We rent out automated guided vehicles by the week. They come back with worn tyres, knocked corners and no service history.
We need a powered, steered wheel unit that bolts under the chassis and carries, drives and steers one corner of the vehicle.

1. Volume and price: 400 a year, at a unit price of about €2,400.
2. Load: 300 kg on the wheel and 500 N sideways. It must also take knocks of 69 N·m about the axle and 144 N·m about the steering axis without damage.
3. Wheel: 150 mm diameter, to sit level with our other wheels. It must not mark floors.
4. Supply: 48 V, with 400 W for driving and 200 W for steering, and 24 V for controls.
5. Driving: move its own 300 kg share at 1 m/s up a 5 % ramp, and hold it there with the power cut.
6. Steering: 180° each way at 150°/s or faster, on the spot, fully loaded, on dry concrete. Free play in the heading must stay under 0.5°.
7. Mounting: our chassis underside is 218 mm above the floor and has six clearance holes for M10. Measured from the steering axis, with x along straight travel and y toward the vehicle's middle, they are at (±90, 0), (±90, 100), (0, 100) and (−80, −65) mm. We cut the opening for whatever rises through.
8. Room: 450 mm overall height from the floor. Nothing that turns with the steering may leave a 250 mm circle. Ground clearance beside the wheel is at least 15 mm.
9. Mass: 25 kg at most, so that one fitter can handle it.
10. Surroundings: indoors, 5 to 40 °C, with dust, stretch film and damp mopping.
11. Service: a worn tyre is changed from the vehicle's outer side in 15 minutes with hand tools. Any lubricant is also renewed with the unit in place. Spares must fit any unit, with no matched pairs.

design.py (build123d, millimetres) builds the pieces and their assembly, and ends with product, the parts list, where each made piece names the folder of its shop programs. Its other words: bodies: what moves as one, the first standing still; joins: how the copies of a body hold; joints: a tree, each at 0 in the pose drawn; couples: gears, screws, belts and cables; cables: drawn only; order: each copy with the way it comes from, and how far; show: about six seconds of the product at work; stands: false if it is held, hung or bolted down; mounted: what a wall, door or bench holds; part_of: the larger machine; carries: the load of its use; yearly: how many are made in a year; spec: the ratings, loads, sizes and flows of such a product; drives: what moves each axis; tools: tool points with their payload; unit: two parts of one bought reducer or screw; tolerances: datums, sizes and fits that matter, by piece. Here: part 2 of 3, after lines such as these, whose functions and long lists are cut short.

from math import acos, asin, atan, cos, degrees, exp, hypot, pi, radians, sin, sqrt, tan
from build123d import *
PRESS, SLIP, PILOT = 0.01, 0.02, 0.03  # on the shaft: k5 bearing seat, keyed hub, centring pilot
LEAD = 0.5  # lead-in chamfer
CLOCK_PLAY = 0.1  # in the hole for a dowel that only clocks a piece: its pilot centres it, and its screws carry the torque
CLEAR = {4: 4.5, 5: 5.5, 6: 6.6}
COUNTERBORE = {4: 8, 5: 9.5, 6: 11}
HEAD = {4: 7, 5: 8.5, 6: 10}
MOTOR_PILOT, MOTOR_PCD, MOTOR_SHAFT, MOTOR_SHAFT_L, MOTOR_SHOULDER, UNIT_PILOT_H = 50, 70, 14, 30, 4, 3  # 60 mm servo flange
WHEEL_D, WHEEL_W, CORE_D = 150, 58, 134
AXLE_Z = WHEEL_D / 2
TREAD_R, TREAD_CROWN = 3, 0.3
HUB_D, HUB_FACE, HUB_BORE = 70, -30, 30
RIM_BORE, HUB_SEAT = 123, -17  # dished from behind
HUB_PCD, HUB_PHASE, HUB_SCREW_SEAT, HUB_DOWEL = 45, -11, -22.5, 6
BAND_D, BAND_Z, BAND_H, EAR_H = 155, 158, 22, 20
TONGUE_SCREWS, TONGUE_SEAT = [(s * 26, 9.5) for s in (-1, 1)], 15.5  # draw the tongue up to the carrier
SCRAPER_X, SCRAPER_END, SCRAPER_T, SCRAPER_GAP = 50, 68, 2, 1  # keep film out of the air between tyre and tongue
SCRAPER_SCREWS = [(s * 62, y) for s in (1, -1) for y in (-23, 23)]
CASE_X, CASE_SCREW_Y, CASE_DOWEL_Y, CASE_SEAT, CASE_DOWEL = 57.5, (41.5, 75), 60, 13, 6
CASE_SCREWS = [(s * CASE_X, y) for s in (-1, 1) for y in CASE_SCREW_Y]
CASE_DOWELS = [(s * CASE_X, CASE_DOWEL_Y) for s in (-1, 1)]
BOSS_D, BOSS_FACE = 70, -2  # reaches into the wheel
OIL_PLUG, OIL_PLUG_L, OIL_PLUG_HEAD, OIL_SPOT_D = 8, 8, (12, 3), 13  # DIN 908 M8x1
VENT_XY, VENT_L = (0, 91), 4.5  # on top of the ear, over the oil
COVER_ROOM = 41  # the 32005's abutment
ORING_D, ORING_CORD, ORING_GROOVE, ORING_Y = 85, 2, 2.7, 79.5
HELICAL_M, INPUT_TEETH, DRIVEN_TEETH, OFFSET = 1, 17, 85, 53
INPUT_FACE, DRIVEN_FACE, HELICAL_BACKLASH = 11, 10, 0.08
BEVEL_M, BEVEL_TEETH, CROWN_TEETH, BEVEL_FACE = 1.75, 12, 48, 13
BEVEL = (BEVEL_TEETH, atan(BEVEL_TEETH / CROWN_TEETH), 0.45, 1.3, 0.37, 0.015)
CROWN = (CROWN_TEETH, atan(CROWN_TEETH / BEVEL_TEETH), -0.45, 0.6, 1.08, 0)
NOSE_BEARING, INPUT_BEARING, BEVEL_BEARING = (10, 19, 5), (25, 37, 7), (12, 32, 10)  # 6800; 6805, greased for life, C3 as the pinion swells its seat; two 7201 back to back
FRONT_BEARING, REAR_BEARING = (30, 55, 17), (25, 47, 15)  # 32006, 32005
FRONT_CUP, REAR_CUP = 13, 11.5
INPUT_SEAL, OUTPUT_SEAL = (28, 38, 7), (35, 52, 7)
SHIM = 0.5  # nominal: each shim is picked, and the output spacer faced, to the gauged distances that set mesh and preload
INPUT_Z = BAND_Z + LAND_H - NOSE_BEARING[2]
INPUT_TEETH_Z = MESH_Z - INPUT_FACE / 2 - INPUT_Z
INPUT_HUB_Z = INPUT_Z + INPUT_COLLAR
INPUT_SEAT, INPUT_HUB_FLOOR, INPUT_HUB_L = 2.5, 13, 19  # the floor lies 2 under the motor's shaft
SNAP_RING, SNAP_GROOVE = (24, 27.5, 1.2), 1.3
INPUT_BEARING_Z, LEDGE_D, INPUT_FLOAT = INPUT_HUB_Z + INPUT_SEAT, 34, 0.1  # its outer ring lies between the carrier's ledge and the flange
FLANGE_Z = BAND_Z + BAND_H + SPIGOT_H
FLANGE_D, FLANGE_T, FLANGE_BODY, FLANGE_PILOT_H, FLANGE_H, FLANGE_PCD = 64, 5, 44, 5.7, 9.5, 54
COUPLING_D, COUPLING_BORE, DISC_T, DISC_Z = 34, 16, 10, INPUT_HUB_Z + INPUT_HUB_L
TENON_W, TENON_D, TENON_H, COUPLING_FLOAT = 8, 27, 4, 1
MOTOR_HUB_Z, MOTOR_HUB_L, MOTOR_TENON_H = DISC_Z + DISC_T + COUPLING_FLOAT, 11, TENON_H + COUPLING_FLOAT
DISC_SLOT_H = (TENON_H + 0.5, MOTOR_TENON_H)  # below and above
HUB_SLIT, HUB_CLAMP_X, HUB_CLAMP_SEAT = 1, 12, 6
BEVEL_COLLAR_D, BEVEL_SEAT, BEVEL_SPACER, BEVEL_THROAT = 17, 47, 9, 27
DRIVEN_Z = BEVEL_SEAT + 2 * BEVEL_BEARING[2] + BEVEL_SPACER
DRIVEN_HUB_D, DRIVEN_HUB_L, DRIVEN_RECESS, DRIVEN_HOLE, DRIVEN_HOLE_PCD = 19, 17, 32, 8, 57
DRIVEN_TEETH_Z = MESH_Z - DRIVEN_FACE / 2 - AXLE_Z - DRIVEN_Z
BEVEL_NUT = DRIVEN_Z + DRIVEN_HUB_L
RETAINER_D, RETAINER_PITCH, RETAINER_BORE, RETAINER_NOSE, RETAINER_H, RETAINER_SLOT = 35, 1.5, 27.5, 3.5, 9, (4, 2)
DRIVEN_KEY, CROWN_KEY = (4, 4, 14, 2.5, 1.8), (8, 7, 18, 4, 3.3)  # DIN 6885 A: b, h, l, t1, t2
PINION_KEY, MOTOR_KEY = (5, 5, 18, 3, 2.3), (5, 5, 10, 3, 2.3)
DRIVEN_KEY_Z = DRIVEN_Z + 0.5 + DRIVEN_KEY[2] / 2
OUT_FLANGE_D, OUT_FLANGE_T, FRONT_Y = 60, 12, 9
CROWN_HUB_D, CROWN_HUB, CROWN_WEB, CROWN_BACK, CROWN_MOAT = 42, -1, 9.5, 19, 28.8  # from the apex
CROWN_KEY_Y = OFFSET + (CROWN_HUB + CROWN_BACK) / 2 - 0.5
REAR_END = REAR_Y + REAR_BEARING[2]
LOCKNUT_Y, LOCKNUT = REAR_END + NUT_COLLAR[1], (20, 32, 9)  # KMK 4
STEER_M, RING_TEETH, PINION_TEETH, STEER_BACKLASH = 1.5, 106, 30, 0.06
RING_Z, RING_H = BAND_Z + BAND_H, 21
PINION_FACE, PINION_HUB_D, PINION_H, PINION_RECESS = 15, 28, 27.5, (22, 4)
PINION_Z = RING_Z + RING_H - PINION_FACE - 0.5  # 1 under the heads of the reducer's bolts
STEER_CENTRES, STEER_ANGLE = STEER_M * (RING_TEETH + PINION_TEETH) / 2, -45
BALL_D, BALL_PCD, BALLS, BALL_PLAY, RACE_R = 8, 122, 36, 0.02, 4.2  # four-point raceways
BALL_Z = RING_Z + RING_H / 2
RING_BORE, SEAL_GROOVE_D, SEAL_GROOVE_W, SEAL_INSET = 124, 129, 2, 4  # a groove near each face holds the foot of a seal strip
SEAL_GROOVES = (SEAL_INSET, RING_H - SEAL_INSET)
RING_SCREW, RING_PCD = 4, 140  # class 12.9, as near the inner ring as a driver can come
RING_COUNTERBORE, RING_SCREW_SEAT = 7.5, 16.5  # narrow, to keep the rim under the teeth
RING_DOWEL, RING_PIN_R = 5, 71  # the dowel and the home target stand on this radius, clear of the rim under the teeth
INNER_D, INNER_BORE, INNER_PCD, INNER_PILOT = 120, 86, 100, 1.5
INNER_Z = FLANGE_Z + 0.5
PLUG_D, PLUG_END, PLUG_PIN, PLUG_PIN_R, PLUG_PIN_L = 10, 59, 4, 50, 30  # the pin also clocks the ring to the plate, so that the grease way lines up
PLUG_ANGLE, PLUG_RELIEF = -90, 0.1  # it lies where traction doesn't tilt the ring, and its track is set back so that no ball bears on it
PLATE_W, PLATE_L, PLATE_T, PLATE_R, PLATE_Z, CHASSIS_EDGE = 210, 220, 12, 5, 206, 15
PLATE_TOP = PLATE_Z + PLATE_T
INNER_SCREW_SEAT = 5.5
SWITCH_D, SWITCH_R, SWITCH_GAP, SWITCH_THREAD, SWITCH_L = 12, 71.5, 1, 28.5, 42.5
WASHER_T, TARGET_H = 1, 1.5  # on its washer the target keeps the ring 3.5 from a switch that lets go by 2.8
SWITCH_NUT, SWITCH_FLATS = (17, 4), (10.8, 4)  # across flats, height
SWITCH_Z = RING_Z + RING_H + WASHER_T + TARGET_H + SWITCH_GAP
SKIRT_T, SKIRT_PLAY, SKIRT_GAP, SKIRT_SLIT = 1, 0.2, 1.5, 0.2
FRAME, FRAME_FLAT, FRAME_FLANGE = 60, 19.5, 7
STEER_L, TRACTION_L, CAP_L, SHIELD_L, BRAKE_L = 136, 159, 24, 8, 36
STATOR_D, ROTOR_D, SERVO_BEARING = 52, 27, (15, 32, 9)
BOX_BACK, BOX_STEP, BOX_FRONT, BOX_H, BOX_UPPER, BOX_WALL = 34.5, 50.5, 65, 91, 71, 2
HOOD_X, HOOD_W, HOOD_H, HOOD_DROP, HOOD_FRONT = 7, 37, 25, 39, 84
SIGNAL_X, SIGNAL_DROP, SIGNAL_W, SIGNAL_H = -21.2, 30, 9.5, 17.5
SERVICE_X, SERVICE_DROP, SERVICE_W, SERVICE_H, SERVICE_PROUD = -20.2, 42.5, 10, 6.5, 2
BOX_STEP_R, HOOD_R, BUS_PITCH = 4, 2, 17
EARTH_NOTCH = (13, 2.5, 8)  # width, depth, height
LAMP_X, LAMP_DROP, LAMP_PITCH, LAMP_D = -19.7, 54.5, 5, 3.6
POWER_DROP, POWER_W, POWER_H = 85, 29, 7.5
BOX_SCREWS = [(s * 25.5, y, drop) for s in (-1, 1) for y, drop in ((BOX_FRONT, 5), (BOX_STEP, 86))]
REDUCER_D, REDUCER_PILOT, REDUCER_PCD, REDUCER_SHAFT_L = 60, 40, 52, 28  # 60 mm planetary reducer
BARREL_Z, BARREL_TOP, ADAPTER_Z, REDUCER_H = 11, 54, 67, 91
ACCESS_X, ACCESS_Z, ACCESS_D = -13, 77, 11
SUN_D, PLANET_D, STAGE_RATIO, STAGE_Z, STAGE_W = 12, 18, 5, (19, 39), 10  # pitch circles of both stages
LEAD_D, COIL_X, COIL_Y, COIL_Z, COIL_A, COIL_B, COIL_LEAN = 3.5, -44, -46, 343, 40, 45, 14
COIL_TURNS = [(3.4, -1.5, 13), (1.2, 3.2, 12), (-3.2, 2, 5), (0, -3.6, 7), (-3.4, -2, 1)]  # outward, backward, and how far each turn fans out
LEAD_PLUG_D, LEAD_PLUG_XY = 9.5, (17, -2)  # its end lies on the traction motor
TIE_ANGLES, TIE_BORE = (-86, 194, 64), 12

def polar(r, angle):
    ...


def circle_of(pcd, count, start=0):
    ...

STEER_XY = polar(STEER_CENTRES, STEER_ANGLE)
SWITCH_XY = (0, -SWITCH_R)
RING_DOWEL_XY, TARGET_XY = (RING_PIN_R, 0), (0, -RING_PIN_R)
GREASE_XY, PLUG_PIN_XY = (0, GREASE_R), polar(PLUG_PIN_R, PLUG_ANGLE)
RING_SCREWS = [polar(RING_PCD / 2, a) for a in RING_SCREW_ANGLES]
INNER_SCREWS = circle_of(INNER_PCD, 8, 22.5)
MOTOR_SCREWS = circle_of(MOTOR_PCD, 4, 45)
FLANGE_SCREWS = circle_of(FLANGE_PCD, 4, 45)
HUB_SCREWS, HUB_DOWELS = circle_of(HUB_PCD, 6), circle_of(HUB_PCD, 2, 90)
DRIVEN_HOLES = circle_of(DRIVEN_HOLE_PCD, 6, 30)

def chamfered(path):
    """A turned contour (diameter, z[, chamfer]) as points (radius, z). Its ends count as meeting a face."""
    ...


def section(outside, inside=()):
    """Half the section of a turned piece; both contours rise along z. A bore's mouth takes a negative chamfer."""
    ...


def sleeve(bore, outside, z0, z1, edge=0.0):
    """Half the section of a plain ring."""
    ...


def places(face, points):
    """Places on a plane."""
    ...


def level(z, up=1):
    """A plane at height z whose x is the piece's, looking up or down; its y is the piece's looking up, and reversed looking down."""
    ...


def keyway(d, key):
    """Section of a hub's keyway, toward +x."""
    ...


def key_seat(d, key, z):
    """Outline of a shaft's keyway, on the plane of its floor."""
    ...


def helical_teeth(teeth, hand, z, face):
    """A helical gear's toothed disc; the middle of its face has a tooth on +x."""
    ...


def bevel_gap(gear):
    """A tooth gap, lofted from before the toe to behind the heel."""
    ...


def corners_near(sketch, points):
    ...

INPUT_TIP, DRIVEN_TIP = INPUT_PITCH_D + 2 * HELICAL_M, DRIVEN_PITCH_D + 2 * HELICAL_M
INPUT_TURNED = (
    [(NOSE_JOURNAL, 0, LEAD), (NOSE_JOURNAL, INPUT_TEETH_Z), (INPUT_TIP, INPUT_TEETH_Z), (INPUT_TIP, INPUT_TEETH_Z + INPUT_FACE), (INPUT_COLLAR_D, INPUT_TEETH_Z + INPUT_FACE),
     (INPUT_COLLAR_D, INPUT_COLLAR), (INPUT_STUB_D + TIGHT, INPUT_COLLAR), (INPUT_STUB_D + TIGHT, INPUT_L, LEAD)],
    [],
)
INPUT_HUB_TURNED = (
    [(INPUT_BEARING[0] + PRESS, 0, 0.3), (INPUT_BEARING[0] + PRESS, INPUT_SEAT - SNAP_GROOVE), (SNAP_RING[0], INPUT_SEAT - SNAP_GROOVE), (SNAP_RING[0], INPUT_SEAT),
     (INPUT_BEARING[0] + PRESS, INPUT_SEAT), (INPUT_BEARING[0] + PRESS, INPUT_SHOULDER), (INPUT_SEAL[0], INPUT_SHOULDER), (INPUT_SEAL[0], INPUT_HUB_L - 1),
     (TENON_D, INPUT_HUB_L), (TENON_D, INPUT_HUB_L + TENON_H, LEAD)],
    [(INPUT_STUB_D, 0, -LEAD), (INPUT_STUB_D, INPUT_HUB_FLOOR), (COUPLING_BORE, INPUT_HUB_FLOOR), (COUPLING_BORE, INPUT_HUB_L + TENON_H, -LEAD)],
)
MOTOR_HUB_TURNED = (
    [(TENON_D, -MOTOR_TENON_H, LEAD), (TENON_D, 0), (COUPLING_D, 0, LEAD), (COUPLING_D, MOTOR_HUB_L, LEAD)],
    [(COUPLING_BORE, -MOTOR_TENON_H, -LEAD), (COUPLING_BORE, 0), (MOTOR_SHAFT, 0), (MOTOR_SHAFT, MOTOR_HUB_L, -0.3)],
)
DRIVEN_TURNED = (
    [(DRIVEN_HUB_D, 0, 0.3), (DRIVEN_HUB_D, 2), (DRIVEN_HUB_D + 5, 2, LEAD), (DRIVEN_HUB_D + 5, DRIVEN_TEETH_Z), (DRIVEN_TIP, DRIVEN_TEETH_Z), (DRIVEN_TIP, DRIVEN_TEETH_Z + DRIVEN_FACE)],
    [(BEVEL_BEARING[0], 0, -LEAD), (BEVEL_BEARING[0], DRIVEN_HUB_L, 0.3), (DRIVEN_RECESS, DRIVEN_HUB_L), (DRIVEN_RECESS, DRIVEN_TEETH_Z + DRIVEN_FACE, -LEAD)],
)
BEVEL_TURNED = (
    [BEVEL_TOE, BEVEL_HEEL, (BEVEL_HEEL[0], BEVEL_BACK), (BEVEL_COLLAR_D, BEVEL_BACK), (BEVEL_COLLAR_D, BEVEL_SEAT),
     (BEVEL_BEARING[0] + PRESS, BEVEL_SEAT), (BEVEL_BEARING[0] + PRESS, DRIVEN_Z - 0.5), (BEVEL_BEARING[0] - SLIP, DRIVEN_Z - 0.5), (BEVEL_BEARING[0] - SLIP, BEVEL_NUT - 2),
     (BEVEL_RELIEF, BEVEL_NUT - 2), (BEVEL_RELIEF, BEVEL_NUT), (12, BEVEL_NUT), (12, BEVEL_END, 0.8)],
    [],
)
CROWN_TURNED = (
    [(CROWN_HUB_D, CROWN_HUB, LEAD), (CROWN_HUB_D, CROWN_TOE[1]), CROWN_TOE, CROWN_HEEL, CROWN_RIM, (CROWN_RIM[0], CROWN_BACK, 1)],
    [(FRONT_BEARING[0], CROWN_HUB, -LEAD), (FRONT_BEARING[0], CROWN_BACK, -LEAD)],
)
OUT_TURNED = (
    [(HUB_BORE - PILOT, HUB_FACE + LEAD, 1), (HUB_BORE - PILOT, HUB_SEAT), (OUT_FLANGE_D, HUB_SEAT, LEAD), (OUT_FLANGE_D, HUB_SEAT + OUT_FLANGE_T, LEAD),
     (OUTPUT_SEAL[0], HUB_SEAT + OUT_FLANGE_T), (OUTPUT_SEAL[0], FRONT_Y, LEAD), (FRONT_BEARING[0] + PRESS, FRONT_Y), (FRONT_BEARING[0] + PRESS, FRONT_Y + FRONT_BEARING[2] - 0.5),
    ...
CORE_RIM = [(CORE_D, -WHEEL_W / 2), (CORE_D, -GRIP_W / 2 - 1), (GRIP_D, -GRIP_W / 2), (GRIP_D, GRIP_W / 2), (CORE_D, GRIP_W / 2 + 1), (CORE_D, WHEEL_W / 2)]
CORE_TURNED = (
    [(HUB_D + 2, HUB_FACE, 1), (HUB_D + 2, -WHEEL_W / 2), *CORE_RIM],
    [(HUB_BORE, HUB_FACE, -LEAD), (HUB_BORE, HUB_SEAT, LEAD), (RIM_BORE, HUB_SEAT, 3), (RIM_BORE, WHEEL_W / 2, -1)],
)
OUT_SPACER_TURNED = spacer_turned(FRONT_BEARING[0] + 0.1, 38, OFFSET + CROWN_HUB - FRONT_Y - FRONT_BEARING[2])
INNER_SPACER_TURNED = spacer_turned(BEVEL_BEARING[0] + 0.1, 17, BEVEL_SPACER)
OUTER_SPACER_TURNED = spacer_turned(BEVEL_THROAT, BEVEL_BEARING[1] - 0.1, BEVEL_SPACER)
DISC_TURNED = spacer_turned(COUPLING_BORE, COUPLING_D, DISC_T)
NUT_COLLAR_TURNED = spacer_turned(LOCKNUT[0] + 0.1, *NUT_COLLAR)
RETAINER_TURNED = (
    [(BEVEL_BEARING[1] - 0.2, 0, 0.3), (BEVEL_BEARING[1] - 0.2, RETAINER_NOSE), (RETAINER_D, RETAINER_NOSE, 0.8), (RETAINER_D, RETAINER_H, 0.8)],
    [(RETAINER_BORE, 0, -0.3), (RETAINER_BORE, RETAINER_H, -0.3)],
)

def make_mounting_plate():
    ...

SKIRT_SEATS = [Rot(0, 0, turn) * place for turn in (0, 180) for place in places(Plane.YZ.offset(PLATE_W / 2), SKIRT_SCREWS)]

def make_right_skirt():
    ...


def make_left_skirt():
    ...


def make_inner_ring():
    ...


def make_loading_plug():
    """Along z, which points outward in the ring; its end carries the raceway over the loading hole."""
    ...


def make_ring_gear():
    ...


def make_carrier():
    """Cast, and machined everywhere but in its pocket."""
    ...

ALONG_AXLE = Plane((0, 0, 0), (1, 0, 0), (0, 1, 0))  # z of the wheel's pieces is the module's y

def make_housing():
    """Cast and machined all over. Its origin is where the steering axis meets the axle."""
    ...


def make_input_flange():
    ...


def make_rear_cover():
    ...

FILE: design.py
def make_input_pinion():
    with BuildPart() as pinion:
        revolve(section(*INPUT_TURNED))
        revolve(sleeve(0, 2 * INPUT_TIP, INPUT_TEETH_Z, INPUT_TEETH_Z + INPUT_FACE), mode=Mode.SUBTRACT)
        add(helical_teeth(INPUT_TEETH, 1, INPUT_TEETH_Z, INPUT_FACE))
    return pinion.part


def beside_tenons(turn, height):
    """What is milled from a hub's end to leave two tenons, with a lead-in, along x turned by this angle; their roots lie on z = 0."""
    half = (TENON_W - PILOT) / 2
    with BuildPart() as waste:
        with BuildSketch(Plane.YZ.rotated((0, 0, turn))):
            Polygon((half, 0), (COUPLING_D, 0), (COUPLING_D, height), (half - LEAD, height), (half, height - LEAD), align=None)
            mirror(about=Plane.YZ)
        extrude(amount=COUPLING_D, both=True)
    return waste.part


def make_input_hub():
    """Carries the 6805 and the seal's land, and is the coupling's lower half."""
    with BuildPart() as hub:
        revolve(section(*INPUT_HUB_TURNED))
        add(Pos(0, 0, INPUT_HUB_L) * beside_tenons(0, TENON_H), mode=Mode.SUBTRACT)
    return hub.part


def make_coupling_disc():
    with BuildPart() as disc:
        revolve(section(*DISC_TURNED))
        Box(2 * COUPLING_D, TENON_W, 2 * DISC_SLOT_H[0], mode=Mode.SUBTRACT)
        with Locations((0, 0, DISC_T)):
            Box(TENON_W, 2 * COUPLING_D, 2 * DISC_SLOT_H[1], mode=Mode.SUBTRACT)
    return disc.part


HUB_CLAMP = places(Plane.XZ.offset(HUB_CLAMP_SEAT), [(-HUB_CLAMP_X, MOTOR_HUB_L / 2)])[0]


def make_motor_hub():
    """The coupling's upper half: keyed, slit and clamped on the motor's shaft."""
    with BuildPart() as hub:
        revolve(section(*MOTOR_HUB_TURNED))
        add(Rot(180, 0, 0) * beside_tenons(90, MOTOR_TENON_H), mode=Mode.SUBTRACT)
        extrude(keyway(MOTOR_SHAFT, MOTOR_KEY), MOTOR_HUB_L, mode=Mode.SUBTRACT)
        with Locations(HUB_CLAMP):
            Hole(4 / 2)
        with Locations(HUB_CLAMP * Pos(0, 0, COUPLING_D / 2)):
            CounterBoreHole(CLEAR[4] / 2, COUNTERBORE[4] / 2, COUPLING_D / 2, COUPLING_D / 2 + HUB_CLAMP_SEAT)
        Box(COUPLING_D, HUB_SLIT, 2 * MOTOR_HUB_L, align=(Align.MAX, Align.CENTER, Align.CENTER), mode=Mode.SUBTRACT)
    return hub.part


def make_driven_gear():
    with BuildPart() as gear:
        add(helical_teeth(DRIVEN_TEETH, -1, DRIVEN_TEETH_Z, DRIVEN_FACE))
        revolve(section(DRIVEN_TURNED[0][:4]))
        revolve(section(DRIVEN_TURNED[1]), mode=Mode.SUBTRACT)
        extrude(keyway(BEVEL_BEARING[0], DRIVEN_KEY), DRIVEN_HUB_L, mode=Mode.SUBTRACT)
        with Locations(DRIVEN_HOLES):
            Hole(DRIVEN_HOLE / 2)
    return gear.part


def make_bevel_pinion():
    with BuildPart() as pinion:
        revolve(section(*BEVEL_TURNED))
        with PolarLocations(0, BEVEL_TEETH):
            add(bevel_gap(BEVEL), mode=Mode.SUBTRACT)
        extrude(key_seat(BEVEL_BEARING[0], DRIVEN_KEY, DRIVEN_KEY_Z), DRIVEN_KEY[1], mode=Mode.SUBTRACT)
    return pinion.part


def make_bevel_wheel():
    with BuildPart() as wheel:
        revolve(section(*CROWN_TURNED))
        revolve(sleeve(CROWN_HUB_D, 2 * CROWN_MOAT, 0, CROWN_WEB), mode=Mode.SUBTRACT)  # the tooth gaps run out into this moat
        with PolarLocations(0, CROWN_TEETH):
            add(bevel_gap(CROWN), mode=Mode.SUBTRACT)
        extrude(keyway(FRONT_BEARING[0], CROWN_KEY), CROWN_BACK, both=True, mode=Mode.SUBTRACT)
    return wheel.part


def make_output_shaft():
    with BuildPart() as shaft:
        revolve(section(*OUT_TURNED))
        with Locations(places(level(HUB_SEAT), HUB_SCREWS)):
            Hole(6 / 2, OUT_FLANGE_T)
        with Locations(places(level(HUB_SEAT), HUB_DOWELS)):
            Hole(HUB_DOWEL / 2, OUT_FLANGE_T)
        extrude(key_seat(FRONT_BEARING[0], CROWN_KEY, CROWN_KEY_Y), CROWN_KEY[1], mode=Mode.SUBTRACT)
    return shaft.part


def make_output_spacer():
    with BuildPart() as spacer:
        revolve(section(*OUT_SPACER_TURNED))
    return spacer.part


def make_inner_spacer():
    with BuildPart() as spacer:
        revolve(section(*INNER_SPACER_TURNED))
    return spacer.part


def make_outer_spacer():
    with BuildPart() as spacer:
        revolve(section(*OUTER_SPACER_TURNED))
    return spacer.part


def make_nut_collar():
    with BuildPart() as collar:
        revolve(section(*NUT_COLLAR_TURNED))
    return collar.part


def make_bearing_retainer():
    """A threaded ring with four slots for a pin spanner."""
    with BuildPart() as retainer:
        revolve(section(*RETAINER_TURNED))
        with Locations((0, 0, RETAINER_H)), PolarLocations(0, 2, 0, 180):
            Box(2 * RETAINER_D, RETAINER_SLOT[0], 2 * RETAINER_SLOT[1], mode=Mode.SUBTRACT)
    return retainer.part


def make_film_scraper():
    """An angle bent from sheet, toward +x; its foot lies under the carrier, on z = 0, and its lower edge follows the tyre."""
    x, t = SCRAPER_X, SCRAPER_T
    edge = lambda at: AXLE_Z + sqrt((WHEEL_D / 2 + SCRAPER_GAP) ** 2 - at**2) - BAND_Z
    with BuildPart() as scraper:
        with BuildSketch(Plane.XZ) as side:
            Polygon((x, 0), (x, edge(x)), (x + t, edge(x + t)), (x + t, -t), (SCRAPER_END, -t), (SCRAPER_END, 0), align=None)
            fillet(corners_near(side, [(x, 0)]), 2 * t)
            fillet(corners_near(side, [(x + t, -t)]), t)
        extrude(amount=WHEEL_W / 2, both=True)
        with Locations(SCRAPER_SCREWS[:2]):
            Hole(CLEAR[4] / 2)
    return scraper.part


def make_wheel_core():
    with BuildPart() as core:
        revolve(section(*CORE_TURNED))
        with Locations(places(level(HUB_FACE, -1), HUB_SCREWS)):
            CounterBoreHole(CLEAR[6] / 2, COUNTERBORE[6] / 2, HUB_SCREW_SEAT - HUB_FACE)
            CounterSinkHole(COUNTERBORE[6] / 2, COUNTERBORE[6] / 2 + LEAD, 2 * LEAD, 90)
        with Locations(places(level(HUB_FACE, -1), HUB_DOWELS)):
            CounterSinkHole((HUB_DOWEL + CLOCK_PLAY) / 2, HUB_DOWEL / 2 + LEAD, counter_sink_angle=90)
    return core.part


def make_tread():
    r, side = WHEEL_D / 2, WHEEL_W / 2
    with BuildPart() as tread:
        with BuildSketch(Plane.XZ) as half:
            Polygon((r - TREAD_CROWN, -side), (r, 0), (r - TREAD_CROWN, side), *chamfered(CORE_RIM[::-1]), align=None)
            fillet(half.vertices().group_by(Axis.X)[-2], TREAD_R)
        revolve()
    return tread.part


# ================================================================ bought parts
def make_ring(bore, outside, width, edge=0.0):
    with BuildPart() as ring:
        revolve(sleeve(bore, outside, 0, width, edge))
    return ring.part


def make_cap_screw(d, length):
    """ISO 4762."""
    with BuildPart() as screw:
        revolve(section([(d, -length, 0.1 * d), (d, 0), (HEAD[d], 0), (HEAD[d], d, 0.1 * d)]))
        with BuildSketch(level(d)):
            RegularPolygon((d - 1) / 2, 6, major_radius=False)
        extrude(amount=-0.55 * d, mode=Mode.SUBTRACT)
    return screw.part


def make_sunk_screw(length):
    """ISO 10642 M5."""
    with BuildPart() as screw:
        revolve(section([(5, -length, 0.5), (5, -3.1), (11.2, 0)]))
        with BuildSketch():
            RegularPolygon(1.5, 6, major_radius=False)
        extrude(amount=-2.2, mode=Mode.SUBTRACT)
    return screw.part


def make_hexagon(flats, height, bore=0, shank=None):
    """A nut with a bore, or a hexagon head on a shank (d, length)."""
    with BuildPart() as part:
        with BuildSketch():
            RegularPolygon(flats / 2, 6, major_radius=False)
        extrude(amount=height)
        revolve(section([(flats * 0.98, 0), (flats * 1.2, flats * 0.07), (flats * 1.2, height - flats * 0.07), (flats * 0.98, height)]), mode=Mode.INTERSECT)
        if bore:
            Hole(bore / 2)
        if shank:
            revolve(section([(shank[0], -shank[1], 0.6), (shank[0], 0)]))
    return part.part


def make_low_screw(d, length, head, height, socket):
    """A screw or plug with a flat round head and a hexagon socket."""
    with BuildPart() as screw:
        revolve(section([(d, -length, 0.5), (d, 0), (head, 0), (head, height, 0.3)]))
        with BuildSketch(level(height)):
            RegularPolygon(socket / 2, 6, major_radius=False)
        extrude(amount=-0.8 * socket, mode=Mode.SUBTRACT)
    return screw.part


def make_dowel(d, length):
    """ISO 2338."""
    return make_ring(0, d, length, 0.1 * d)


def make_key(key):
    """DIN 6885 A, lying on x = 0."""
    with BuildPart() as part:
        with BuildSketch(Plane.YZ):
            SlotOverall(key[2] - 0.1, key[0] - SLIP, rotation=90)
        extrude(amount=key[1])
    return part.part


def make_ball_rings(size, split):
    """Inner and outer ring of a ball bearing; split is the inner ring's outside."""
    bore, outside, width = size
    return make_ring(bore, split, width, 0.2), make_ring(split + 0.4, outside, width, 0.3)

def make_taper_rings(size, cup):
    """Cone with its rollers, and cup; the cup's back face lies on z = 0."""
    bore, outside, width = size
    small = bore + 0.6 * (outside - bore)
    large = small + 2 * cup * tan(radians(15))
    with BuildPart() as cone:
        revolve(section([(bore + 8, 0), (bore + 8, 1), (small + 0.4, 1), (large - 0.15, cup), (large - 0.15, width - 2), (bore + 11, width - 2), (bore + 11, width)], [(bore, 0, -LEAD), (bore, width, -LEAD)]))
    with BuildPart() as race:
        revolve(section([(outside, 0, LEAD), (outside, cup, 0.3)], [(small, 0), (large, cup)]))
    return cone.part, race.part


def make_lip_seal(size):
    """Radial lip seal, open toward z = 0; its rim and lip are drawn a little into the bore and the shaft."""
    bore, outside, width = size
    rim, lip, heel = outside / 2 + 0.1, bore / 2 - 0.1, bore / 2 + 0.6
    web = width * 0.25
    with BuildPart() as seal:
        with BuildSketch(Plane.XZ):
            Polygon((rim, 0), (rim, width), (heel, width), (heel, 0.6 * width), (lip, 0.25 * width), (heel, 0.1 * width), (heel + 0.8, 0.1 * width), (heel + 0.8, width - web), (rim - 1.2, width - web), (rim - 1.2, 0), align=None)
        revolve()
    return seal.part


def make_ring_seal():
    """Seal strip of the slewing ring. Its barbed foot, on z = 0, is pressed to the bottom of the groove; its lip leans toward +z, away from the balls, and lifts to let spent grease out."""
    back, mouth, lip, half = SEAL_GROOVE_D / 2 + 0.1, RING_BORE / 2, INNER_D / 2 - 0.3, SEAL_GROOVE_W / 2 + 0.15
    with BuildPart() as seal:
        with BuildSketch(Plane.XZ):
            Polygon((back, -0.6), (back, 0.6), (mouth + 0.8, half), (mouth + 0.5, 0.6), (mouth - 0.3, 0.6), (lip, 1.3), (lip, 0.8), (mouth - 0.3, -0.6), (mouth + 0.5, -0.6), (mouth + 0.8, -half), align=None)
        revolve()
    return seal.part


def make_o_ring():
    with BuildPart() as ring:
        Torus((ORING_D + ORING_CORD) / 2, ORING_CORD / 2)
    return ring.part


def make_snap_ring():
    """As it sits in its groove."""
    with BuildPart() as ring:
        revolve(sleeve(SNAP_RING[0], SNAP_RING[1], 0, SNAP_RING[2]))
        Box(SNAP_RING[1], 3, 3 * SNAP_RING[2], align=(Align.MIN, Align.CENTER, Align.CENTER), mode=Mode.SUBTRACT)
    return ring.part


def make_locknut():
    with BuildPart() as nut:
        revolve(sleeve(LOCKNUT[0], LOCKNUT[1], 0, LOCKNUT[2], 0.4))
        with PolarLocations(LOCKNUT[1] / 2, 4):
            Box(4, 4, 4 * LOCKNUT[2], mode=Mode.SUBTRACT)
    return nut.part


def make_ball():
    with BuildPart() as ball:
        Sphere(BALL_D / 2)
    return ball.part


def make_ball_spacer():
    half = (BALL_PCD * sin(pi / BALLS) - BALL_D) / 2 - SLIP
    with BuildPart() as spacer:
        revolve(section([(1.5, -half), (BALL_D - 0.6, 0.4 - half), (BALL_D - 0.6, half - 0.4), (1.5, half)]))
    return spacer.part


def make_grease_nipple():
    """DIN 71412 A, M6."""
    with BuildPart() as nipple:
        add(make_hexagon(7, 3, shank=(6, 5.5)))
        revolve(section([(5.5, 3), (4.6, 5), (6.5, 7, 0.8), (4.5, 10)]))
        Hole(1)
    return nipple.part


def make_vent():
    """Breather with an oil-repelling membrane under its hexagon cap."""
    with BuildPart() as vent:
        add(make_hexagon(11, 4.5, shank=(OIL_PLUG, VENT_L)))
        with Locations((0, 0, 3)):
            Hole(2, 3 + VENT_L)
        with Locations((0, 0, 2.5)), PolarLocations(0, 3, 30, 180):
            Box(14, 2, 1, mode=Mode.SUBTRACT)
    return vent.part


def make_home_switch():
    with BuildPart() as switch:
        revolve(section([(SWITCH_D, 1.5), (SWITCH_D, SWITCH_THREAD), (10.6, SWITCH_THREAD), (10.6, SWITCH_L - 2, LEAD), (6, SWITCH_L - 2), (6, SWITCH_L)]))
        for z in (SWITCH_THREAD + 3, SWITCH_THREAD + 6):
            revolve(sleeve(9.8, 12, z, z + 0.8), mode=Mode.SUBTRACT)
        with Locations((0, 0, SWITCH_THREAD - SWITCH_FLATS[1])), GridLocations(0, SWITCH_FLATS[0] + 2, 1, 2):
            Box(SWITCH_D, 2, SWITCH_FLATS[1], mode=Mode.SUBTRACT)
    return switch.part


def make_cable_tie(tail):
    with BuildPart() as tie:
        revolve(sleeve(TIE_BORE, TIE_BORE + 2, -1.6, 1.6))
        with Locations((TIE_BORE / 2 + 2, 0)):
            Box(3.5, 4.5, 4.5)
            Box(tail, 1, 2.4, align=(Align.MIN, Align.CENTER, Align.CENTER))
    return tie.part


# ---------------------------------------------------------------- integrated servo: flange on z = 0, drive box toward -y
def frame_outline():
    with BuildSketch() as plan:
        Rectangle(FRAME, FRAME)
        with GridLocations(FRAME + 2 * FRAME_FLAT, FRAME + 2 * FRAME_FLAT, 2, 2):
            RectangleRounded(FRAME, FRAME, 5.5, mode=Mode.SUBTRACT)
        fillet([v for v in plan.vertices() if max(abs(v.X), abs(v.Y)) > FRAME / 2 - 0.01], 2)
    return plan.sketch


def flange_outline():
    with BuildSketch() as plan:
        Rectangle(FRAME, FRAME)
        Circle(40, mode=Mode.INTERSECT)
    return plan.sketch


def stator_span(length, brake):
    return 20, length - CAP_L - SHIELD_L - 8 - BRAKE_L * brake


CAP_SCREWS = [(x, y) for x in (-26, 26) for y in (-14, 14)]


def make_servo_frame(length, brake):
    shield = length - CAP_L - SHIELD_L
    with BuildPart() as frame:
        extrude(frame_outline(), length)
        chamfer(frame.faces().sort_by(Axis.Z)[-1].edges(), 0.8)
        extrude(flange_outline(), FRAME_FLANGE)
        revolve(section([(MOTOR_PILOT - PILOT, -UNIT_PILOT_H, LEAD), (MOTOR_PILOT - PILOT, 0)]))
        with Locations(MOTOR_SCREWS):
            Hole(CLEAR[5] / 2)
        for z in (FRAME_FLANGE, shield, shield + SHIELD_L) + ((shield - 6,) if brake else ()):  # seams of flange, shield, brake and cap
            with BuildSketch(level(z)):
                Rectangle(2 * FRAME, 2 * FRAME)
                add(frame_outline().scale(0.985), mode=Mode.SUBTRACT)
            extrude(amount=0.5, mode=Mode.SUBTRACT)
        with Locations(places(level(length), CAP_SCREWS)):
            Box(8, 7, 6, mode=Mode.SUBTRACT)
        with Locations((0, -(FRAME / 2 + BOX_BACK) / 2, length - 21)):  # neck to the drive box
            Box(36, BOX_BACK - FRAME / 2, 35)
        with Locations((0, -BOX_BACK, length - CAP_L)):  # the cap's flange for the drive box
            Box(2 * FRAME_FLAT + 1, BOX_BACK - FRAME_FLAT, CAP_L - 2, align=(Align.CENTER, Align.MIN, Align.MIN))
        with Locations((0, -FRAME / 2, FRAME_FLANGE)):
            Box(*EARTH_NOTCH, align=(Align.CENTER, Align.MIN, Align.MIN), mode=Mode.SUBTRACT)
        room = [(16, -UNIT_PILOT_H), (16, 1), (SERVO_BEARING[1], 1), (SERVO_BEARING[1], 10), (STATOR_D, 10), (STATOR_D, shield), (SERVO_BEARING[1], shield),
                (SERVO_BEARING[1], shield + 9), (18, shield + 9), (18, shield + 11), (44, shield + 11), (44, length - 3)]
        revolve(section(room), mode=Mode.SUBTRACT)
        with Locations((0, -FRAME / 2, length - 13)):  # way of the phase and encoder wires
            Box(20, 24, 10, mode=Mode.SUBTRACT)
    return frame.part


def make_servo_stator(length, brake):
    z0, z1 = stator_span(length, brake)
    with BuildPart() as stator:
        revolve(section([(46, z0 - 7, 2), (46, z0), (STATOR_D, z0), (STATOR_D, z1), (46, z1), (46, z1 + 7, 2)], [(32, z0 - 7), (32, z0), (ROTOR_D + 1, z0), (ROTOR_D + 1, z1), (32, z1), (32, z1 + 7)]))
    return stator.part


def make_servo_rotor(length, brake, keyed):
    z0, z1 = stator_span(length, brake)
    shield, shaft, journal = length - CAP_L - SHIELD_L, MOTOR_SHAFT - SLIP, SERVO_BEARING[0] - 0.04
    with BuildPart() as rotor:
        revolve(section([(shaft, -MOTOR_SHAFT_L, LEAD), (shaft, -MOTOR_SHOULDER), (journal, -MOTOR_SHOULDER), (journal, 10.05), (19, 10.05), (19, z0), (ROTOR_D, z0), (ROTOR_D, z1), (19, z1),
                         (19, shield - 0.05), (journal, shield - 0.05), (journal, shield + 10), (8, shield + 10), (8, length - 12)]))
        if keyed:  # the traction shaft is keyed as well as clamped
            with Locations((MOTOR_SHAFT / 2 - MOTOR_KEY[3], 0, -MOTOR_SHOULDER - MOTOR_HUB_L / 2)):
                add(make_key(MOTOR_KEY))
        if brake:
            revolve(sleeve(0, 44, shield - 11, shield - 8))  # brake disc
    return rotor.part


def make_servo_brake(length):
    """Coil body, armature and back plate round the disc."""
    shield = length - CAP_L - SHIELD_L
    with BuildPart() as brake:
        revolve(section([(STATOR_D, shield - 33), (STATOR_D, shield - 3)], [(22, shield - 33), (22, shield - 11.2), (46, shield - 11.2), (46, shield - 7.8), (22, shield - 7.8), (22, shield - 3)]))
    return brake.part


def make_encoder_board():
    with BuildPart() as board:
        Cylinder(22, 1.6, align=(Align.CENTER, Align.CENTER, Align.MIN))
        Box(6, 6, 1, align=(Align.CENTER, Align.CENTER, Align.MAX))
    return board.part


def box_side(wall=0.0):
    """The drive box from the side, in (y, z) from its top."""
    back, step, front = -BOX_BACK - wall, wall - BOX_STEP, wall - BOX_FRONT
    with BuildSketch(Plane.YZ) as side:
        Polygon((back, -wall), (front, -wall), (front, wall - BOX_UPPER), (step, wall - BOX_UPPER - 1.5), (step, wall - BOX_H), (back, wall - BOX_H), align=None)
        fillet(corners_near(side, [(front, -BOX_UPPER)]), BOX_STEP_R - wall)
        fillet(corners_near(side, [(step, -BOX_UPPER)]), 2)
    return side.sketch


def on_box(y, points):
    """Places (x, drop from the top) on a face of the drive box, z outward."""
    return places(Plane.XZ.offset(y), [(x, -drop) for x, drop in points])


LAMPS = [(LAMP_X + i * LAMP_PITCH / 2, LAMP_DROP + j * LAMP_PITCH / 2) for i, j in ((1, -1), (-1, -1), (-1, 1), (1, 1))]


def make_drive_box():
    """Its origin is on the motor's axis, level with its top."""
    with BuildPart() as box:
        extrude(box_side(), FRAME / 2, both=True)
        chamfer(box.faces().filter_by(Axis.X).edges(), 0.6)
        with BuildSketch(Plane.XZ.offset(BOX_FRONT)):
            with Locations((HOOD_X, -HOOD_DROP - HOOD_H / 2)):
                RectangleRounded(HOOD_W, HOOD_H, HOOD_R)
        extrude(amount=HOOD_FRONT - BOX_FRONT, taper=1)
        fillet(box.faces().sort_by(Axis.Y)[0].edges(), HOOD_R / 2)
        with Locations([(HOOD_X + s * BUS_PITCH / 2, -(BOX_FRONT + HOOD_FRONT) / 2, -HOOD_DROP) for s in (-1, 1)]):  # two RJ45 bus sockets
            Box(12, 10, 30, mode=Mode.SUBTRACT)
        with Locations([(HOOD_X + s * BUS_PITCH / 2, -BOX_FRONT - 1.5, -HOOD_DROP - HOOD_H) for s in (-1, 1)]):  # slots under them
            Box(11, 2, 2, mode=Mode.SUBTRACT)
        with BuildSketch(Plane.YZ.offset(HOOD_X)):  # lug for a cable tie
            with Locations((-BOX_FRONT, -5.5)):
                RectangleRounded(9, 8, 2)
                with Locations((-1.6, 0)):
                    RectangleRounded(3, 5, 1, mode=Mode.SUBTRACT)
        extrude(amount=1.25, both=True)
        with Locations(on_box(BOX_STEP, [(0, POWER_DROP)])):
            Box(POWER_W + 1.6, POWER_H + 1.6, 1)
        extrude(box_side(BOX_WALL), FRAME / 2 - BOX_WALL, both=True, mode=Mode.SUBTRACT)
        with Locations(on_box(BOX_STEP, [(0, POWER_DROP)])):
            Box(POWER_W, POWER_H, 6, mode=Mode.SUBTRACT)
        with Locations(on_box(BOX_FRONT, [(SIGNAL_X, SIGNAL_DROP)])):
            Box(SIGNAL_W, SIGNAL_H, 6, mode=Mode.SUBTRACT)
        with Locations(on_box(BOX_FRONT, [(SERVICE_X, SERVICE_DROP)])):
            Box(SERVICE_W, SERVICE_H, 6, mode=Mode.SUBTRACT)
        with Locations(on_box(BOX_FRONT, LAMPS)):
            Hole(LAMP_D / 2, 3)
        for x, y, drop in BOX_SCREWS:
            with Locations(on_box(y, [(x, drop)])):
                Hole(3.1, 1.4)
        with Locations(on_box(BOX_BACK, [(0, 13)])):
            Box(20, 10, 6, mode=Mode.SUBTRACT)
    return box.part


def make_drive_board(top, bottom, parts):
    """A board across the drive box, z outward; parts are (x, drop, width, height, thickness)."""
    with BuildPart() as board:
        with Locations((0, -(top + bottom) / 2)):
            Box(FRAME - 2 * BOX_WALL, bottom - top, 1.6, align=(Align.CENTER, Align.CENTER, Align.MAX))
        for x, drop, *size in parts:
            with Locations((x, -drop)):
                Box(*size, align=(Align.CENTER, Align.CENTER, Align.MIN))
    return board.part


POWER_BOARD_Y, CONTROL_BOARD_Y = 39, 55
POWER_PARTS = [(x, drop, 10, 12, 2.5) for x in (-16, 0, 16) for drop in (28, 58)] + [(x, 12, 10, 12, 10) for x in (-18, 18)] + [(0, 72, 30, 4, 5)]  # bridge, capacitors, shunts
CONTROL_PARTS = [(6, 20, 14, 14, 1.6), (6, 50, 12, 12, 1.6), (21, 12, 6, 5, 2)]  # processor, bus controller, regulator


def make_socket(width, height, length, pins):
    """A shrouded header, its mouth on z = 0; pins are (across, up, pitch)."""
    with BuildPart() as socket:
        Box(width, height, length, align=(Align.CENTER, Align.CENTER, Align.MAX))
        Box(width - 1.6, height - 1.6, 14, mode=Mode.SUBTRACT)
        with Locations((0, 0, -7)), GridLocations(pins[2], pins[2], *pins[:2]):
            Box(pins[2] / 3.2, pins[2] / 3.2, 5.5, align=(Align.CENTER, Align.CENTER, Align.MIN))
    return socket.part


def make_signal_socket():
    """With two key ribs, and a window between them for the plug's latch."""
    wall = SIGNAL_W / 2 - 0.8
    with BuildPart() as socket:
        add(make_socket(SIGNAL_W, SIGNAL_H, BOX_FRONT + 1 - CONTROL_BOARD_Y, (2, 6, 2)))
        with Locations((wall, 0, 0)):
            with GridLocations(0, 7, 1, 2):
                Box(1.4, 2, 7, align=(Align.MAX, Align.CENTER, Align.MAX))
            Box(2, 4, 6, mode=Mode.SUBTRACT)
    return socket.part


def make_service_socket():
    """Serial port, with the catch for its plug underneath."""
    with BuildPart() as socket:
        add(make_socket(SERVICE_W, SERVICE_H, BOX_FRONT + SERVICE_PROUD - CONTROL_BOARD_Y, (5, 1, 1.5)))
        with Locations((0, -SERVICE_H / 2, 0)):
            Box(5.5, 2, SERVICE_PROUD, align=(Align.CENTER, Align.MAX, Align.MAX))
    return socket.part


def make_lamp():
    with BuildPart() as lamp:
        revolve(section([(LAMP_D, CONTROL_BOARD_Y - BOX_FRONT), (LAMP_D, 0.8, 0.7)]))
    return lamp.part


def make_cross_head(d=5.5, height=1.6):
    with BuildPart() as head:
        revolve(section([(d, 0), (d, height, 0.5)]))
        with Locations((0, 0, height)), PolarLocations(0, 2, 45, 180):
            Box(0.6 * d, 0.7, 2, mode=Mode.SUBTRACT)
    return head.part


# ---------------------------------------------------------------- planetary reducer: output face on z = 0
GEAR_ROOM = SUN_D + 2 * PLANET_D + 0.4
CLAMP_X = 11.5
CLAMP_SCREW = places(Plane.XZ.offset(4), [(-CLAMP_X, ACCESS_Z)])[0]
PLANETS = circle_of(SUN_D + PLANET_D + 0.2, 3)


def make_reducer_nose():
    with BuildPart() as nose:
        revolve(section([(REDUCER_PILOT - PILOT, -UNIT_PILOT_H, LEAD), (REDUCER_PILOT - PILOT, 0), (REDUCER_D, 0, LEAD), (REDUCER_D, BARREL_Z, 0.3)], [(17.04, -UNIT_PILOT_H), (17.04, BARREL_Z)]))
        with Locations(circle_of(REDUCER_PCD, 4, 45)):
            Hole(5 / 2, BARREL_Z - 1.5)
    return nose.part


def make_reducer_barrel():
    with BuildPart() as barrel:
        revolve(sleeve(GEAR_ROOM, REDUCER_D, BARREL_Z, BARREL_TOP, 0.3))
    return barrel.part


def make_reducer_adapter():
    with BuildPart() as adapter:
        revolve(section([(REDUCER_D, BARREL_TOP, 0.3), (REDUCER_D, ADAPTER_Z)]))
        extrude(Pos(0, 0, ADAPTER_Z) * flange_outline(), REDUCER_H - ADAPTER_Z)
        chamfer(adapter.faces().sort_by(Axis.Z)[-1].edges(), 0.4)
        revolve(section([(20.04, BARREL_TOP), (20.04, ADAPTER_Z), (42, ADAPTER_Z), (42, REDUCER_H - 4), (MOTOR_PILOT, REDUCER_H - 4), (MOTOR_PILOT, REDUCER_H, -LEAD)]), mode=Mode.SUBTRACT)
        with Locations(places(level(REDUCER_H), MOTOR_SCREWS)):
            Hole(5 / 2, 12)
        with Locations(places(Plane.XZ.offset(FRAME / 2), [(ACCESS_X, ACCESS_Z)])):
            Hole(4, FRAME / 2)
    return adapter.part


def make_reducer_input():
    """Clamp coupling with the first sun."""
    planets, floor, top = STAGE_Z[1] + STAGE_W + 0.2, REDUCER_H - MOTOR_SHAFT_L - 1, REDUCER_H - 6
    with BuildPart() as coupling:
        revolve(section([(SUN_D, STAGE_Z[1]), (SUN_D, planets), (26, planets), (26, BARREL_TOP - 0.05), (20, BARREL_TOP - 0.05), (20, ADAPTER_Z + 0.05), (34, ADAPTER_Z + 0.05), (34, top, LEAD)],
                        [(0, floor), (MOTOR_SHAFT - SLIP, floor), (MOTOR_SHAFT - SLIP, top, -LEAD)]))
        with Locations((-CLAMP_X, 0, ACCESS_Z)):
            Box(14, 1, 18, mode=Mode.SUBTRACT)
        with Locations(CLAMP_SCREW):
            Hole(4 / 2)
        with Locations(CLAMP_SCREW * Pos(0, 0, 10)):
            CounterBoreHole(CLEAR[4] / 2, 3.7, 10, 14)
    return coupling.part


def planet_cage(stage):
    """A carrier's disc and pins."""
    z = STAGE_Z[stage]
    with BuildPart() as cage:
        revolve(sleeve(0, 44, BARREL_Z + 0.05 if stage == 0 else z - 8, z))
        with Locations(places(level(z), PLANETS)):
            Cylinder(3.5, STAGE_W, align=(Align.CENTER, Align.CENTER, Align.MIN))
    return cage.part


def make_reducer_carrier():
    """First carrier with the second sun."""
    with BuildPart() as carrier:
        add(planet_cage(1))
        revolve(sleeve(0, SUN_D, STAGE_Z[0] + 0.1, STAGE_Z[1] - 0.1))
    return carrier.part


def make_reducer_output():
    shaft, collar = MOTOR_SHAFT - SLIP, PINION_Z + PINION_H - PLATE_TOP
    with BuildPart() as output:
        add(planet_cage(0))
        revolve(section([(shaft, -REDUCER_SHAFT_L, LEAD), (shaft, collar), (17, collar), (17, BARREL_Z + 1)]))
        with Locations((MOTOR_SHAFT / 2 - PINION_KEY[3], 0, -16)):
            add(make_key(PINION_KEY))
        with Locations((0, 0, -REDUCER_SHAFT_L)):
            Hole(5 / 2, 14)
    return output.part


def make_access_plug():
    with BuildPart() as plug:
        revolve(section([(8.2, -5, LEAD), (8.2, 0), (ACCESS_D, 0), (ACCESS_D, 1, 0.6)]))
    return plug.part


def make_lead_plug():
    """M8 plug to IEC 61076-2-104, moulded on the lead, which leaves at z = 0."""
    with BuildPart() as plug:
        revolve(section([(5, 0), (7, 8), (LEAD_PLUG_D, 8, 1), (LEAD_PLUG_D, 23, LEAD), (8, 23), (8, 30, LEAD)], [(0, 23), (5.8, 23), (5.8, 30)]))
        with Locations(places(level(23), [polar(1.7, a) for a in (0, 90, 180)])):
            Cylinder(0.5, 5.5, align=(Align.CENTER, Align.CENTER, Align.MIN))
    return plug.part


# ================================================================ places
def mate(angle, teeth, other, toward):
    """Angle of a gear that meshes with one standing at angle; toward points from that one to it."""
    return toward + 180 + ((toward - angle) * teeth / 360 + 0.5) * 360 / other


BEVEL_RATIO, HELICAL_RATIO, RING_RATIO = CROWN_TEETH / BEVEL_TEETH, DRIVEN_TEETH / INPUT_TEETH, RING_TEETH / PINION_TEETH
BEVEL_PHASE = 180 / BEVEL_TEETH - BEVEL_RATIO * HUB_PHASE
INPUT_PHASE = mate(BEVEL_PHASE, DRIVEN_TEETH, INPUT_TEETH, -90)
PINION_PHASE = mate(0, RING_TEETH, PINION_TEETH, STEER_ANGLE)

CASE = Pos(0, 0, AXLE_Z)
AXLE = CASE * ALONG_AXLE.location
WHEEL = AXLE * Rot(0, 0, HUB_PHASE)
BEVEL_AXIS = Pos(0, OFFSET, AXLE_Z)
BEVEL_SHAFT = BEVEL_AXIS * Rot(0, 0, BEVEL_PHASE)
INPUT_SHAFT = Rot(0, 0, INPUT_PHASE)
REDUCER = Pos(*STEER_XY, PLATE_TOP) * Rot(0, 0, STEER_ANGLE)
REDUCER_SHAFT = Pos(*STEER_XY, PLATE_TOP) * Rot(0, 0, PINION_PHASE)
STEER_MOTOR, TRACTION_MOTOR = REDUCER * Pos(0, 0, REDUCER_H), Pos(0, 0, PLATE_TOP) * Rot(0, 0, -90)
STEER_BOX, TRACTION_BOX = STEER_MOTOR * Pos(0, 0, STEER_L), TRACTION_MOTOR * Pos(0, 0, TRACTION_L)
LEAD_PLUG = Pos(*LEAD_PLUG_XY, PLATE_TOP + TRACTION_L + LEAD_PLUG_D / 2) * Rot(-90, 0, 0)
COIL = Pos(COIL_X, COIL_Y, COIL_Z) * Rot(90 - COIL_LEAN, 0, 0)
FLIP = Rot(180, 0, 0)
BALL_ANGLES = [360 * k / BALLS for k in range(BALLS)]  # from the loading hole
SPACER_ANGLES = [a + 180 / BALLS for a in BALL_ANGLES]


def up(z, xy=(0, 0)):
    return Pos(*xy, z)


def point(place, *local):
    return [round(v, 2) for v in (place * Pos(*local)).position]


def coil_point(angle):
    """The lead runs clockwise round the coil; between two ties at the upper left its turns fan out."""
    turn, share = divmod((TIE_ANGLES[0] - angle) / 360, 1)
    here, then = COIL_TURNS[int(turn)], COIL_TURNS[min(int(turn) + 1, len(COIL_TURNS) - 1)]
    blend = max(0.0, (share - 0.7) / 0.3)
    outward, back = (a + (b - a) * blend for a, b in zip(here[:2], then[:2]))
    outward += here[2] * exp(-(((share - 0.4) / 0.1) ** 2))
    return Vector(point(COIL, (COIL_A + outward) * cos(radians(angle)), (COIL_B + outward) * sin(radians(angle)), -back))


def lead_route():
    start = SWITCH_Z + SWITCH_L
    route = [[[*SWITCH_XY, start], [0, 0, 1]], [[-5, -68, start + 22], [-0.45, 0.2, 0.87]], [[-18, -62, start + 40], [-0.8, 0.2, 0.55]]]
    for angle in range(TIE_ANGLES[0], TIE_ANGLES[0] - 4 * 360 - 190, -30):
        route.append([list(coil_point(angle)), [round(v, 3) for v in (coil_point(angle - 4) - coil_point(angle)).normalized()]])
    route += [[[-20, -35, 381], [0.95, 0.3, 0]], [[7, -22, 385], [0.75, 0.65, 0]], [point(LEAD_PLUG, 0, 0, 0), [0, 1, 0]]]
    return [["frame", *stop] for stop in route]


def tie_place(angle, spin):
    return COIL * Pos(COIL_A * cos(radians(angle)), COIL_B * sin(radians(angle))) * Rot(0, 0, angle) * Rot(90, 0, 0) * Rot(0, 0, spin)


if __name__ == "__main__":
    m4x12, m4x20, m5x16, ring_screw, m6x16, m6x25 = (make_cap_screw(*size) for size in ((4, 12), (4, 20), (5, 16), (RING_SCREW, 25), (6, 16), (6, 25)))
    ball, ball_spacer, dowel, hexagon_bolt, washer = make_ball(), make_ball_spacer(), make_dowel(6, 16), make_hexagon(8, 3.5, shank=(5, 20)), make_ring(5.3, 10, WASHER_T)
    oil_plug = make_low_screw(OIL_PLUG, OIL_PLUG_L, *OIL_PLUG_HEAD, 4)
    film_scraper, m4x8 = make_film_scraper(), make_cap_screw(4, 8)
    nose_inner, nose_outer = make_ball_rings(NOSE_BEARING, 12.9)
    input_inner, input_outer = make_ball_rings(INPUT_BEARING, 28.8)
    bevel_inner, bevel_outer = make_ball_rings(BEVEL_BEARING, 21)
    front_cone, front_cup = make_taper_rings(FRONT_BEARING, FRONT_CUP)
    rear_cone, rear_cup = make_taper_rings(REAR_BEARING, REAR_CUP)
    ring_seal, switch_nut = make_ring_seal(), make_hexagon(*SWITCH_NUT, SWITCH_D)
    bevel_seats = (BEVEL_SEAT, DRIVEN_Z - BEVEL_BEARING[2])
    servo_bearing, encoder, lamp, cross_head, planet = make_ring(*SERVO_BEARING, 0.3), make_encoder_board(), make_lamp(), make_cross_head(), make_ring(7, PLANET_D, STAGE_W, 0.3)
    power_board = on_box(POWER_BOARD_Y, [(0, 0)])[0] * make_drive_board(BOX_WALL, BOX_H - BOX_WALL, POWER_PARTS)
    control_board = on_box(CONTROL_BOARD_Y, [(0, 0)])[0] * make_drive_board(BOX_WALL, BOX_UPPER - 4, CONTROL_PARTS)
    power_socket = on_box(BOX_STEP, [(0, POWER_DROP)])[0] * make_socket(POWER_W, POWER_H, BOX_STEP - POWER_BOARD_Y, (4, 1, 5.08))
    signal_socket = on_box(BOX_FRONT + 1, [(SIGNAL_X, SIGNAL_DROP)])[0] * make_signal_socket()
    service_socket = on_box(BOX_FRONT + SERVICE_PROUD, [(SERVICE_X, SERVICE_DROP)])[0] * make_service_socket()
    drive_box = make_drive_box()
    lamps = on_box(BOX_FRONT, LAMPS)
    box_heads = [on_box(y - 1.4, [(x, drop)])[0] for x, y, drop in BOX_SCREWS] + places(level(-3), CAP_SCREWS)
    earth_head = places(Plane.XZ.offset(FRAME / 2 - EARTH_NOTCH[1]), [(0, FRAME_FLANGE + EARTH_NOTCH[2] / 2)])[0]

    assembly = Compound(children=[
        up(PLATE_Z) * make_mounting_plate(),  # Mounting plate-1
        up(PLATE_Z) * make_right_skirt(),  # Right skirt-1
        up(PLATE_Z) * make_left_skirt(),  # Left skirt-1
        *[up(PLATE_Z) * p * up(SKIRT_T) * m4x8 for p in SKIRT_SEATS],  # Skirt screw
        up(INNER_Z) * make_inner_ring(),  # Inner ring-1
        up(BALL_Z) * Rot(0, 0, PLUG_ANGLE + 180) * Rot(0, -90, 0) * make_loading_plug(),  # Loading plug-1
        up(INNER_Z + 0.5, PLUG_PIN_XY) * make_dowel(PLUG_PIN, PLUG_PIN_L),  # Plug pin-1
        *[up(BALL_Z, polar(BALL_PCD / 2, PLUG_ANGLE + a)) * ball for a in BALL_ANGLES],  # Ball
        *[Rot(0, 0, PLUG_ANGLE + a) * Pos(BALL_PCD / 2, 0, BALL_Z) * Rot(90, 0, 0) * ball_spacer for a in SPACER_ANGLES],  # Ball spacer
        up(RING_Z) * make_ring_gear(),  # Ring gear-1
        up(RING_Z + SEAL_GROOVES[1]) * ring_seal,  # Ring seal-1
        up(RING_Z + SEAL_GROOVES[0]) * FLIP * ring_seal,  # Ring seal-2
        *[up(PLATE_Z + INNER_SCREW_SEAT, p) * m6x16 for p in INNER_SCREWS],  # Inner ring screw
        *[up(RING_Z + RING_SCREW_SEAT, p) * ring_screw for p in RING_SCREWS],  # Ring screw
        up(RING_Z - 8, RING_DOWEL_XY) * make_dowel(RING_DOWEL, 16),  # Ring dowel-1
        up(RING_Z + RING_H, TARGET_XY) * washer,  # Target washer-1
        up(RING_Z + RING_H + WASHER_T, TARGET_XY) * make_low_screw(5, 8, 9, TARGET_H, 3),  # Home target-1
        up(PLATE_TOP, GREASE_XY) * make_grease_nipple(),  # Grease nipple-1
        up(SWITCH_Z, SWITCH_XY) * make_home_switch(),  # Home switch-1
        up(SWITCH_Z, SWITCH_XY) * make_ring(0, 10.6, 1.5, 0.3),  # Switch face-1
        *[up(PLATE_TOP + k * SWITCH_NUT[1], SWITCH_XY) * Rot(0, 0, 30) * switch_nut for k in range(2)],  # Switch nut
        LEAD_PLUG * make_lead_plug(),  # Lead plug-1
        tie_place(TIE_ANGLES[0], 30) * make_cable_tie(2),  # Cable tie-1
        tie_place(TIE_ANGLES[1], 170) * make_cable_tie(14),  # Long cable tie-1
        tie_place(TIE_ANGLES[2], 0) * make_cable_tie(2),  # Cable tie-2

        up(BAND_Z) * make_carrier(),  # Carrier-1
        CASE * make_housing(),  # Housing-1
        *[up(BAND_Z + CASE_SEAT, p) * m6x25 for p in CASE_SCREWS],  # Carrier screw
        *[up(BAND_Z + TONGUE_SEAT, p) * m4x20 for p in TONGUE_SCREWS],  # Tongue screw
        *[up(BAND_Z) * Rot(0, 0, turn) * film_scraper for turn in (0, 180)],  # Film scraper
        *[up(BAND_Z - SCRAPER_T, p) * FLIP * m4x8 for p in SCRAPER_SCREWS],  # Scraper screw
        *[up(BAND_Z - 8, p) * dowel for p in CASE_DOWELS],  # Carrier dowel
        up(FLANGE_Z) * make_input_flange(),  # Input flange-1
        *[up(FLANGE_Z + FLANGE_T, p) * m4x12 for p in FLANGE_SCREWS],  # Flange screw
        up(FLANGE_Z + FLANGE_H - INPUT_SEAL[2]) * make_lip_seal(INPUT_SEAL),  # Input seal-1
        INPUT_SHAFT * up(INPUT_Z) * make_input_pinion(),  # Input pinion-1
        INPUT_SHAFT * up(INPUT_HUB_Z) * make_input_hub(),  # Input hub-1
        INPUT_SHAFT * up(INPUT_BEARING_Z - SNAP_RING[2]) * make_snap_ring(),  # Snap ring-1
        INPUT_SHAFT * up(DISC_Z) * make_coupling_disc(),  # Coupling disc-1
        INPUT_SHAFT * up(MOTOR_HUB_Z) * make_motor_hub(),  # Motor hub-1
        INPUT_SHAFT * up(MOTOR_HUB_Z) * HUB_CLAMP * m4x12,  # Hub clamp screw-1
        up(INPUT_Z) * nose_inner,  # Nose bearing inner-1
        up(INPUT_Z) * nose_outer,  # Nose bearing outer-1
        up(INPUT_BEARING_Z) * input_inner,  # Input bearing inner-1
        up(INPUT_BEARING_Z) * input_outer,  # Input bearing outer-1

        BEVEL_SHAFT * make_bevel_pinion(),  # Bevel pinion-1
        *[BEVEL_AXIS * up(z) * bevel_inner for z in bevel_seats],  # Bevel bearing inner
        *[BEVEL_AXIS * up(z) * bevel_outer for z in bevel_seats],  # Bevel bearing outer
        BEVEL_AXIS * up(BEVEL_SEAT + BEVEL_BEARING[2]) * make_inner_spacer(),  # Inner spacer-1
        BEVEL_AXIS * up(BEVEL_SEAT + BEVEL_BEARING[2]) * make_outer_spacer(),  # Outer spacer-1
        BEVEL_AXIS * up(BEVEL_SEAT - SHIM) * make_ring(BEVEL_THROAT, BEVEL_BEARING[1] - 0.1, SHIM),  # Bevel shim-1
        BEVEL_AXIS * up(DRIVEN_Z) * make_bearing_retainer(),  # Bearing retainer-1
        BEVEL_SHAFT * up(DRIVEN_Z) * make_driven_gear(),  # Driven gear-1

        BEVEL_SHAFT * Pos(BEVEL_BEARING[0] / 2 - DRIVEN_KEY[3], 0, DRIVEN_KEY_Z) * make_key(DRIVEN_KEY),  # Gear key-1
        BEVEL_SHAFT * up(BEVEL_NUT) * make_hexagon(18, 6, 12),  # Gear nut-1

        WHEEL * make_output_shaft(),  # Output shaft-1
        AXLE * up(BOSS_FACE + OUTPUT_SEAL[2] + 0.5) * FLIP * make_lip_seal(OUTPUT_SEAL),  # Output seal-1
        AXLE * up(FRONT_Y) * front_cone,  # Front cone-1
        AXLE * up(FRONT_Y) * front_cup,  # Front cup-1
        WHEEL * up(FRONT_Y + FRONT_BEARING[2]) * make_output_spacer(),  # Output spacer-1
        WHEEL * Pos(FRONT_BEARING[0] / 2 - CROWN_KEY[3], 0, CROWN_KEY_Y) * make_key(CROWN_KEY),  # Wheel key-1
        WHEEL * up(OFFSET) * make_bevel_wheel(),  # Bevel wheel-1
        WHEEL * up(OFFSET + CROWN_BACK) * make_ring(REAR_BEARING[0] + 0.1, 35, 1),  # Cone shim-1
        AXLE * up(REAR_END) * FLIP * rear_cone,  # Rear cone-1
        AXLE * up(REAR_END) * FLIP * rear_cup,  # Rear cup-1
        WHEEL * up(REAR_END) * make_nut_collar(),  # Nut collar-1
        WHEEL * up(LOCKNUT_Y) * make_locknut(),  # Locknut-1
        AXLE * up(REAR_END) * make_ring(COVER_ROOM, REAR_BEARING[1] - 0.3, SHIM, 0.15),  # Cup shim-1
        AXLE * make_rear_cover(),  # Rear cover-1
        AXLE * up(ORING_Y) * make_o_ring(),  # Cover O-ring-1
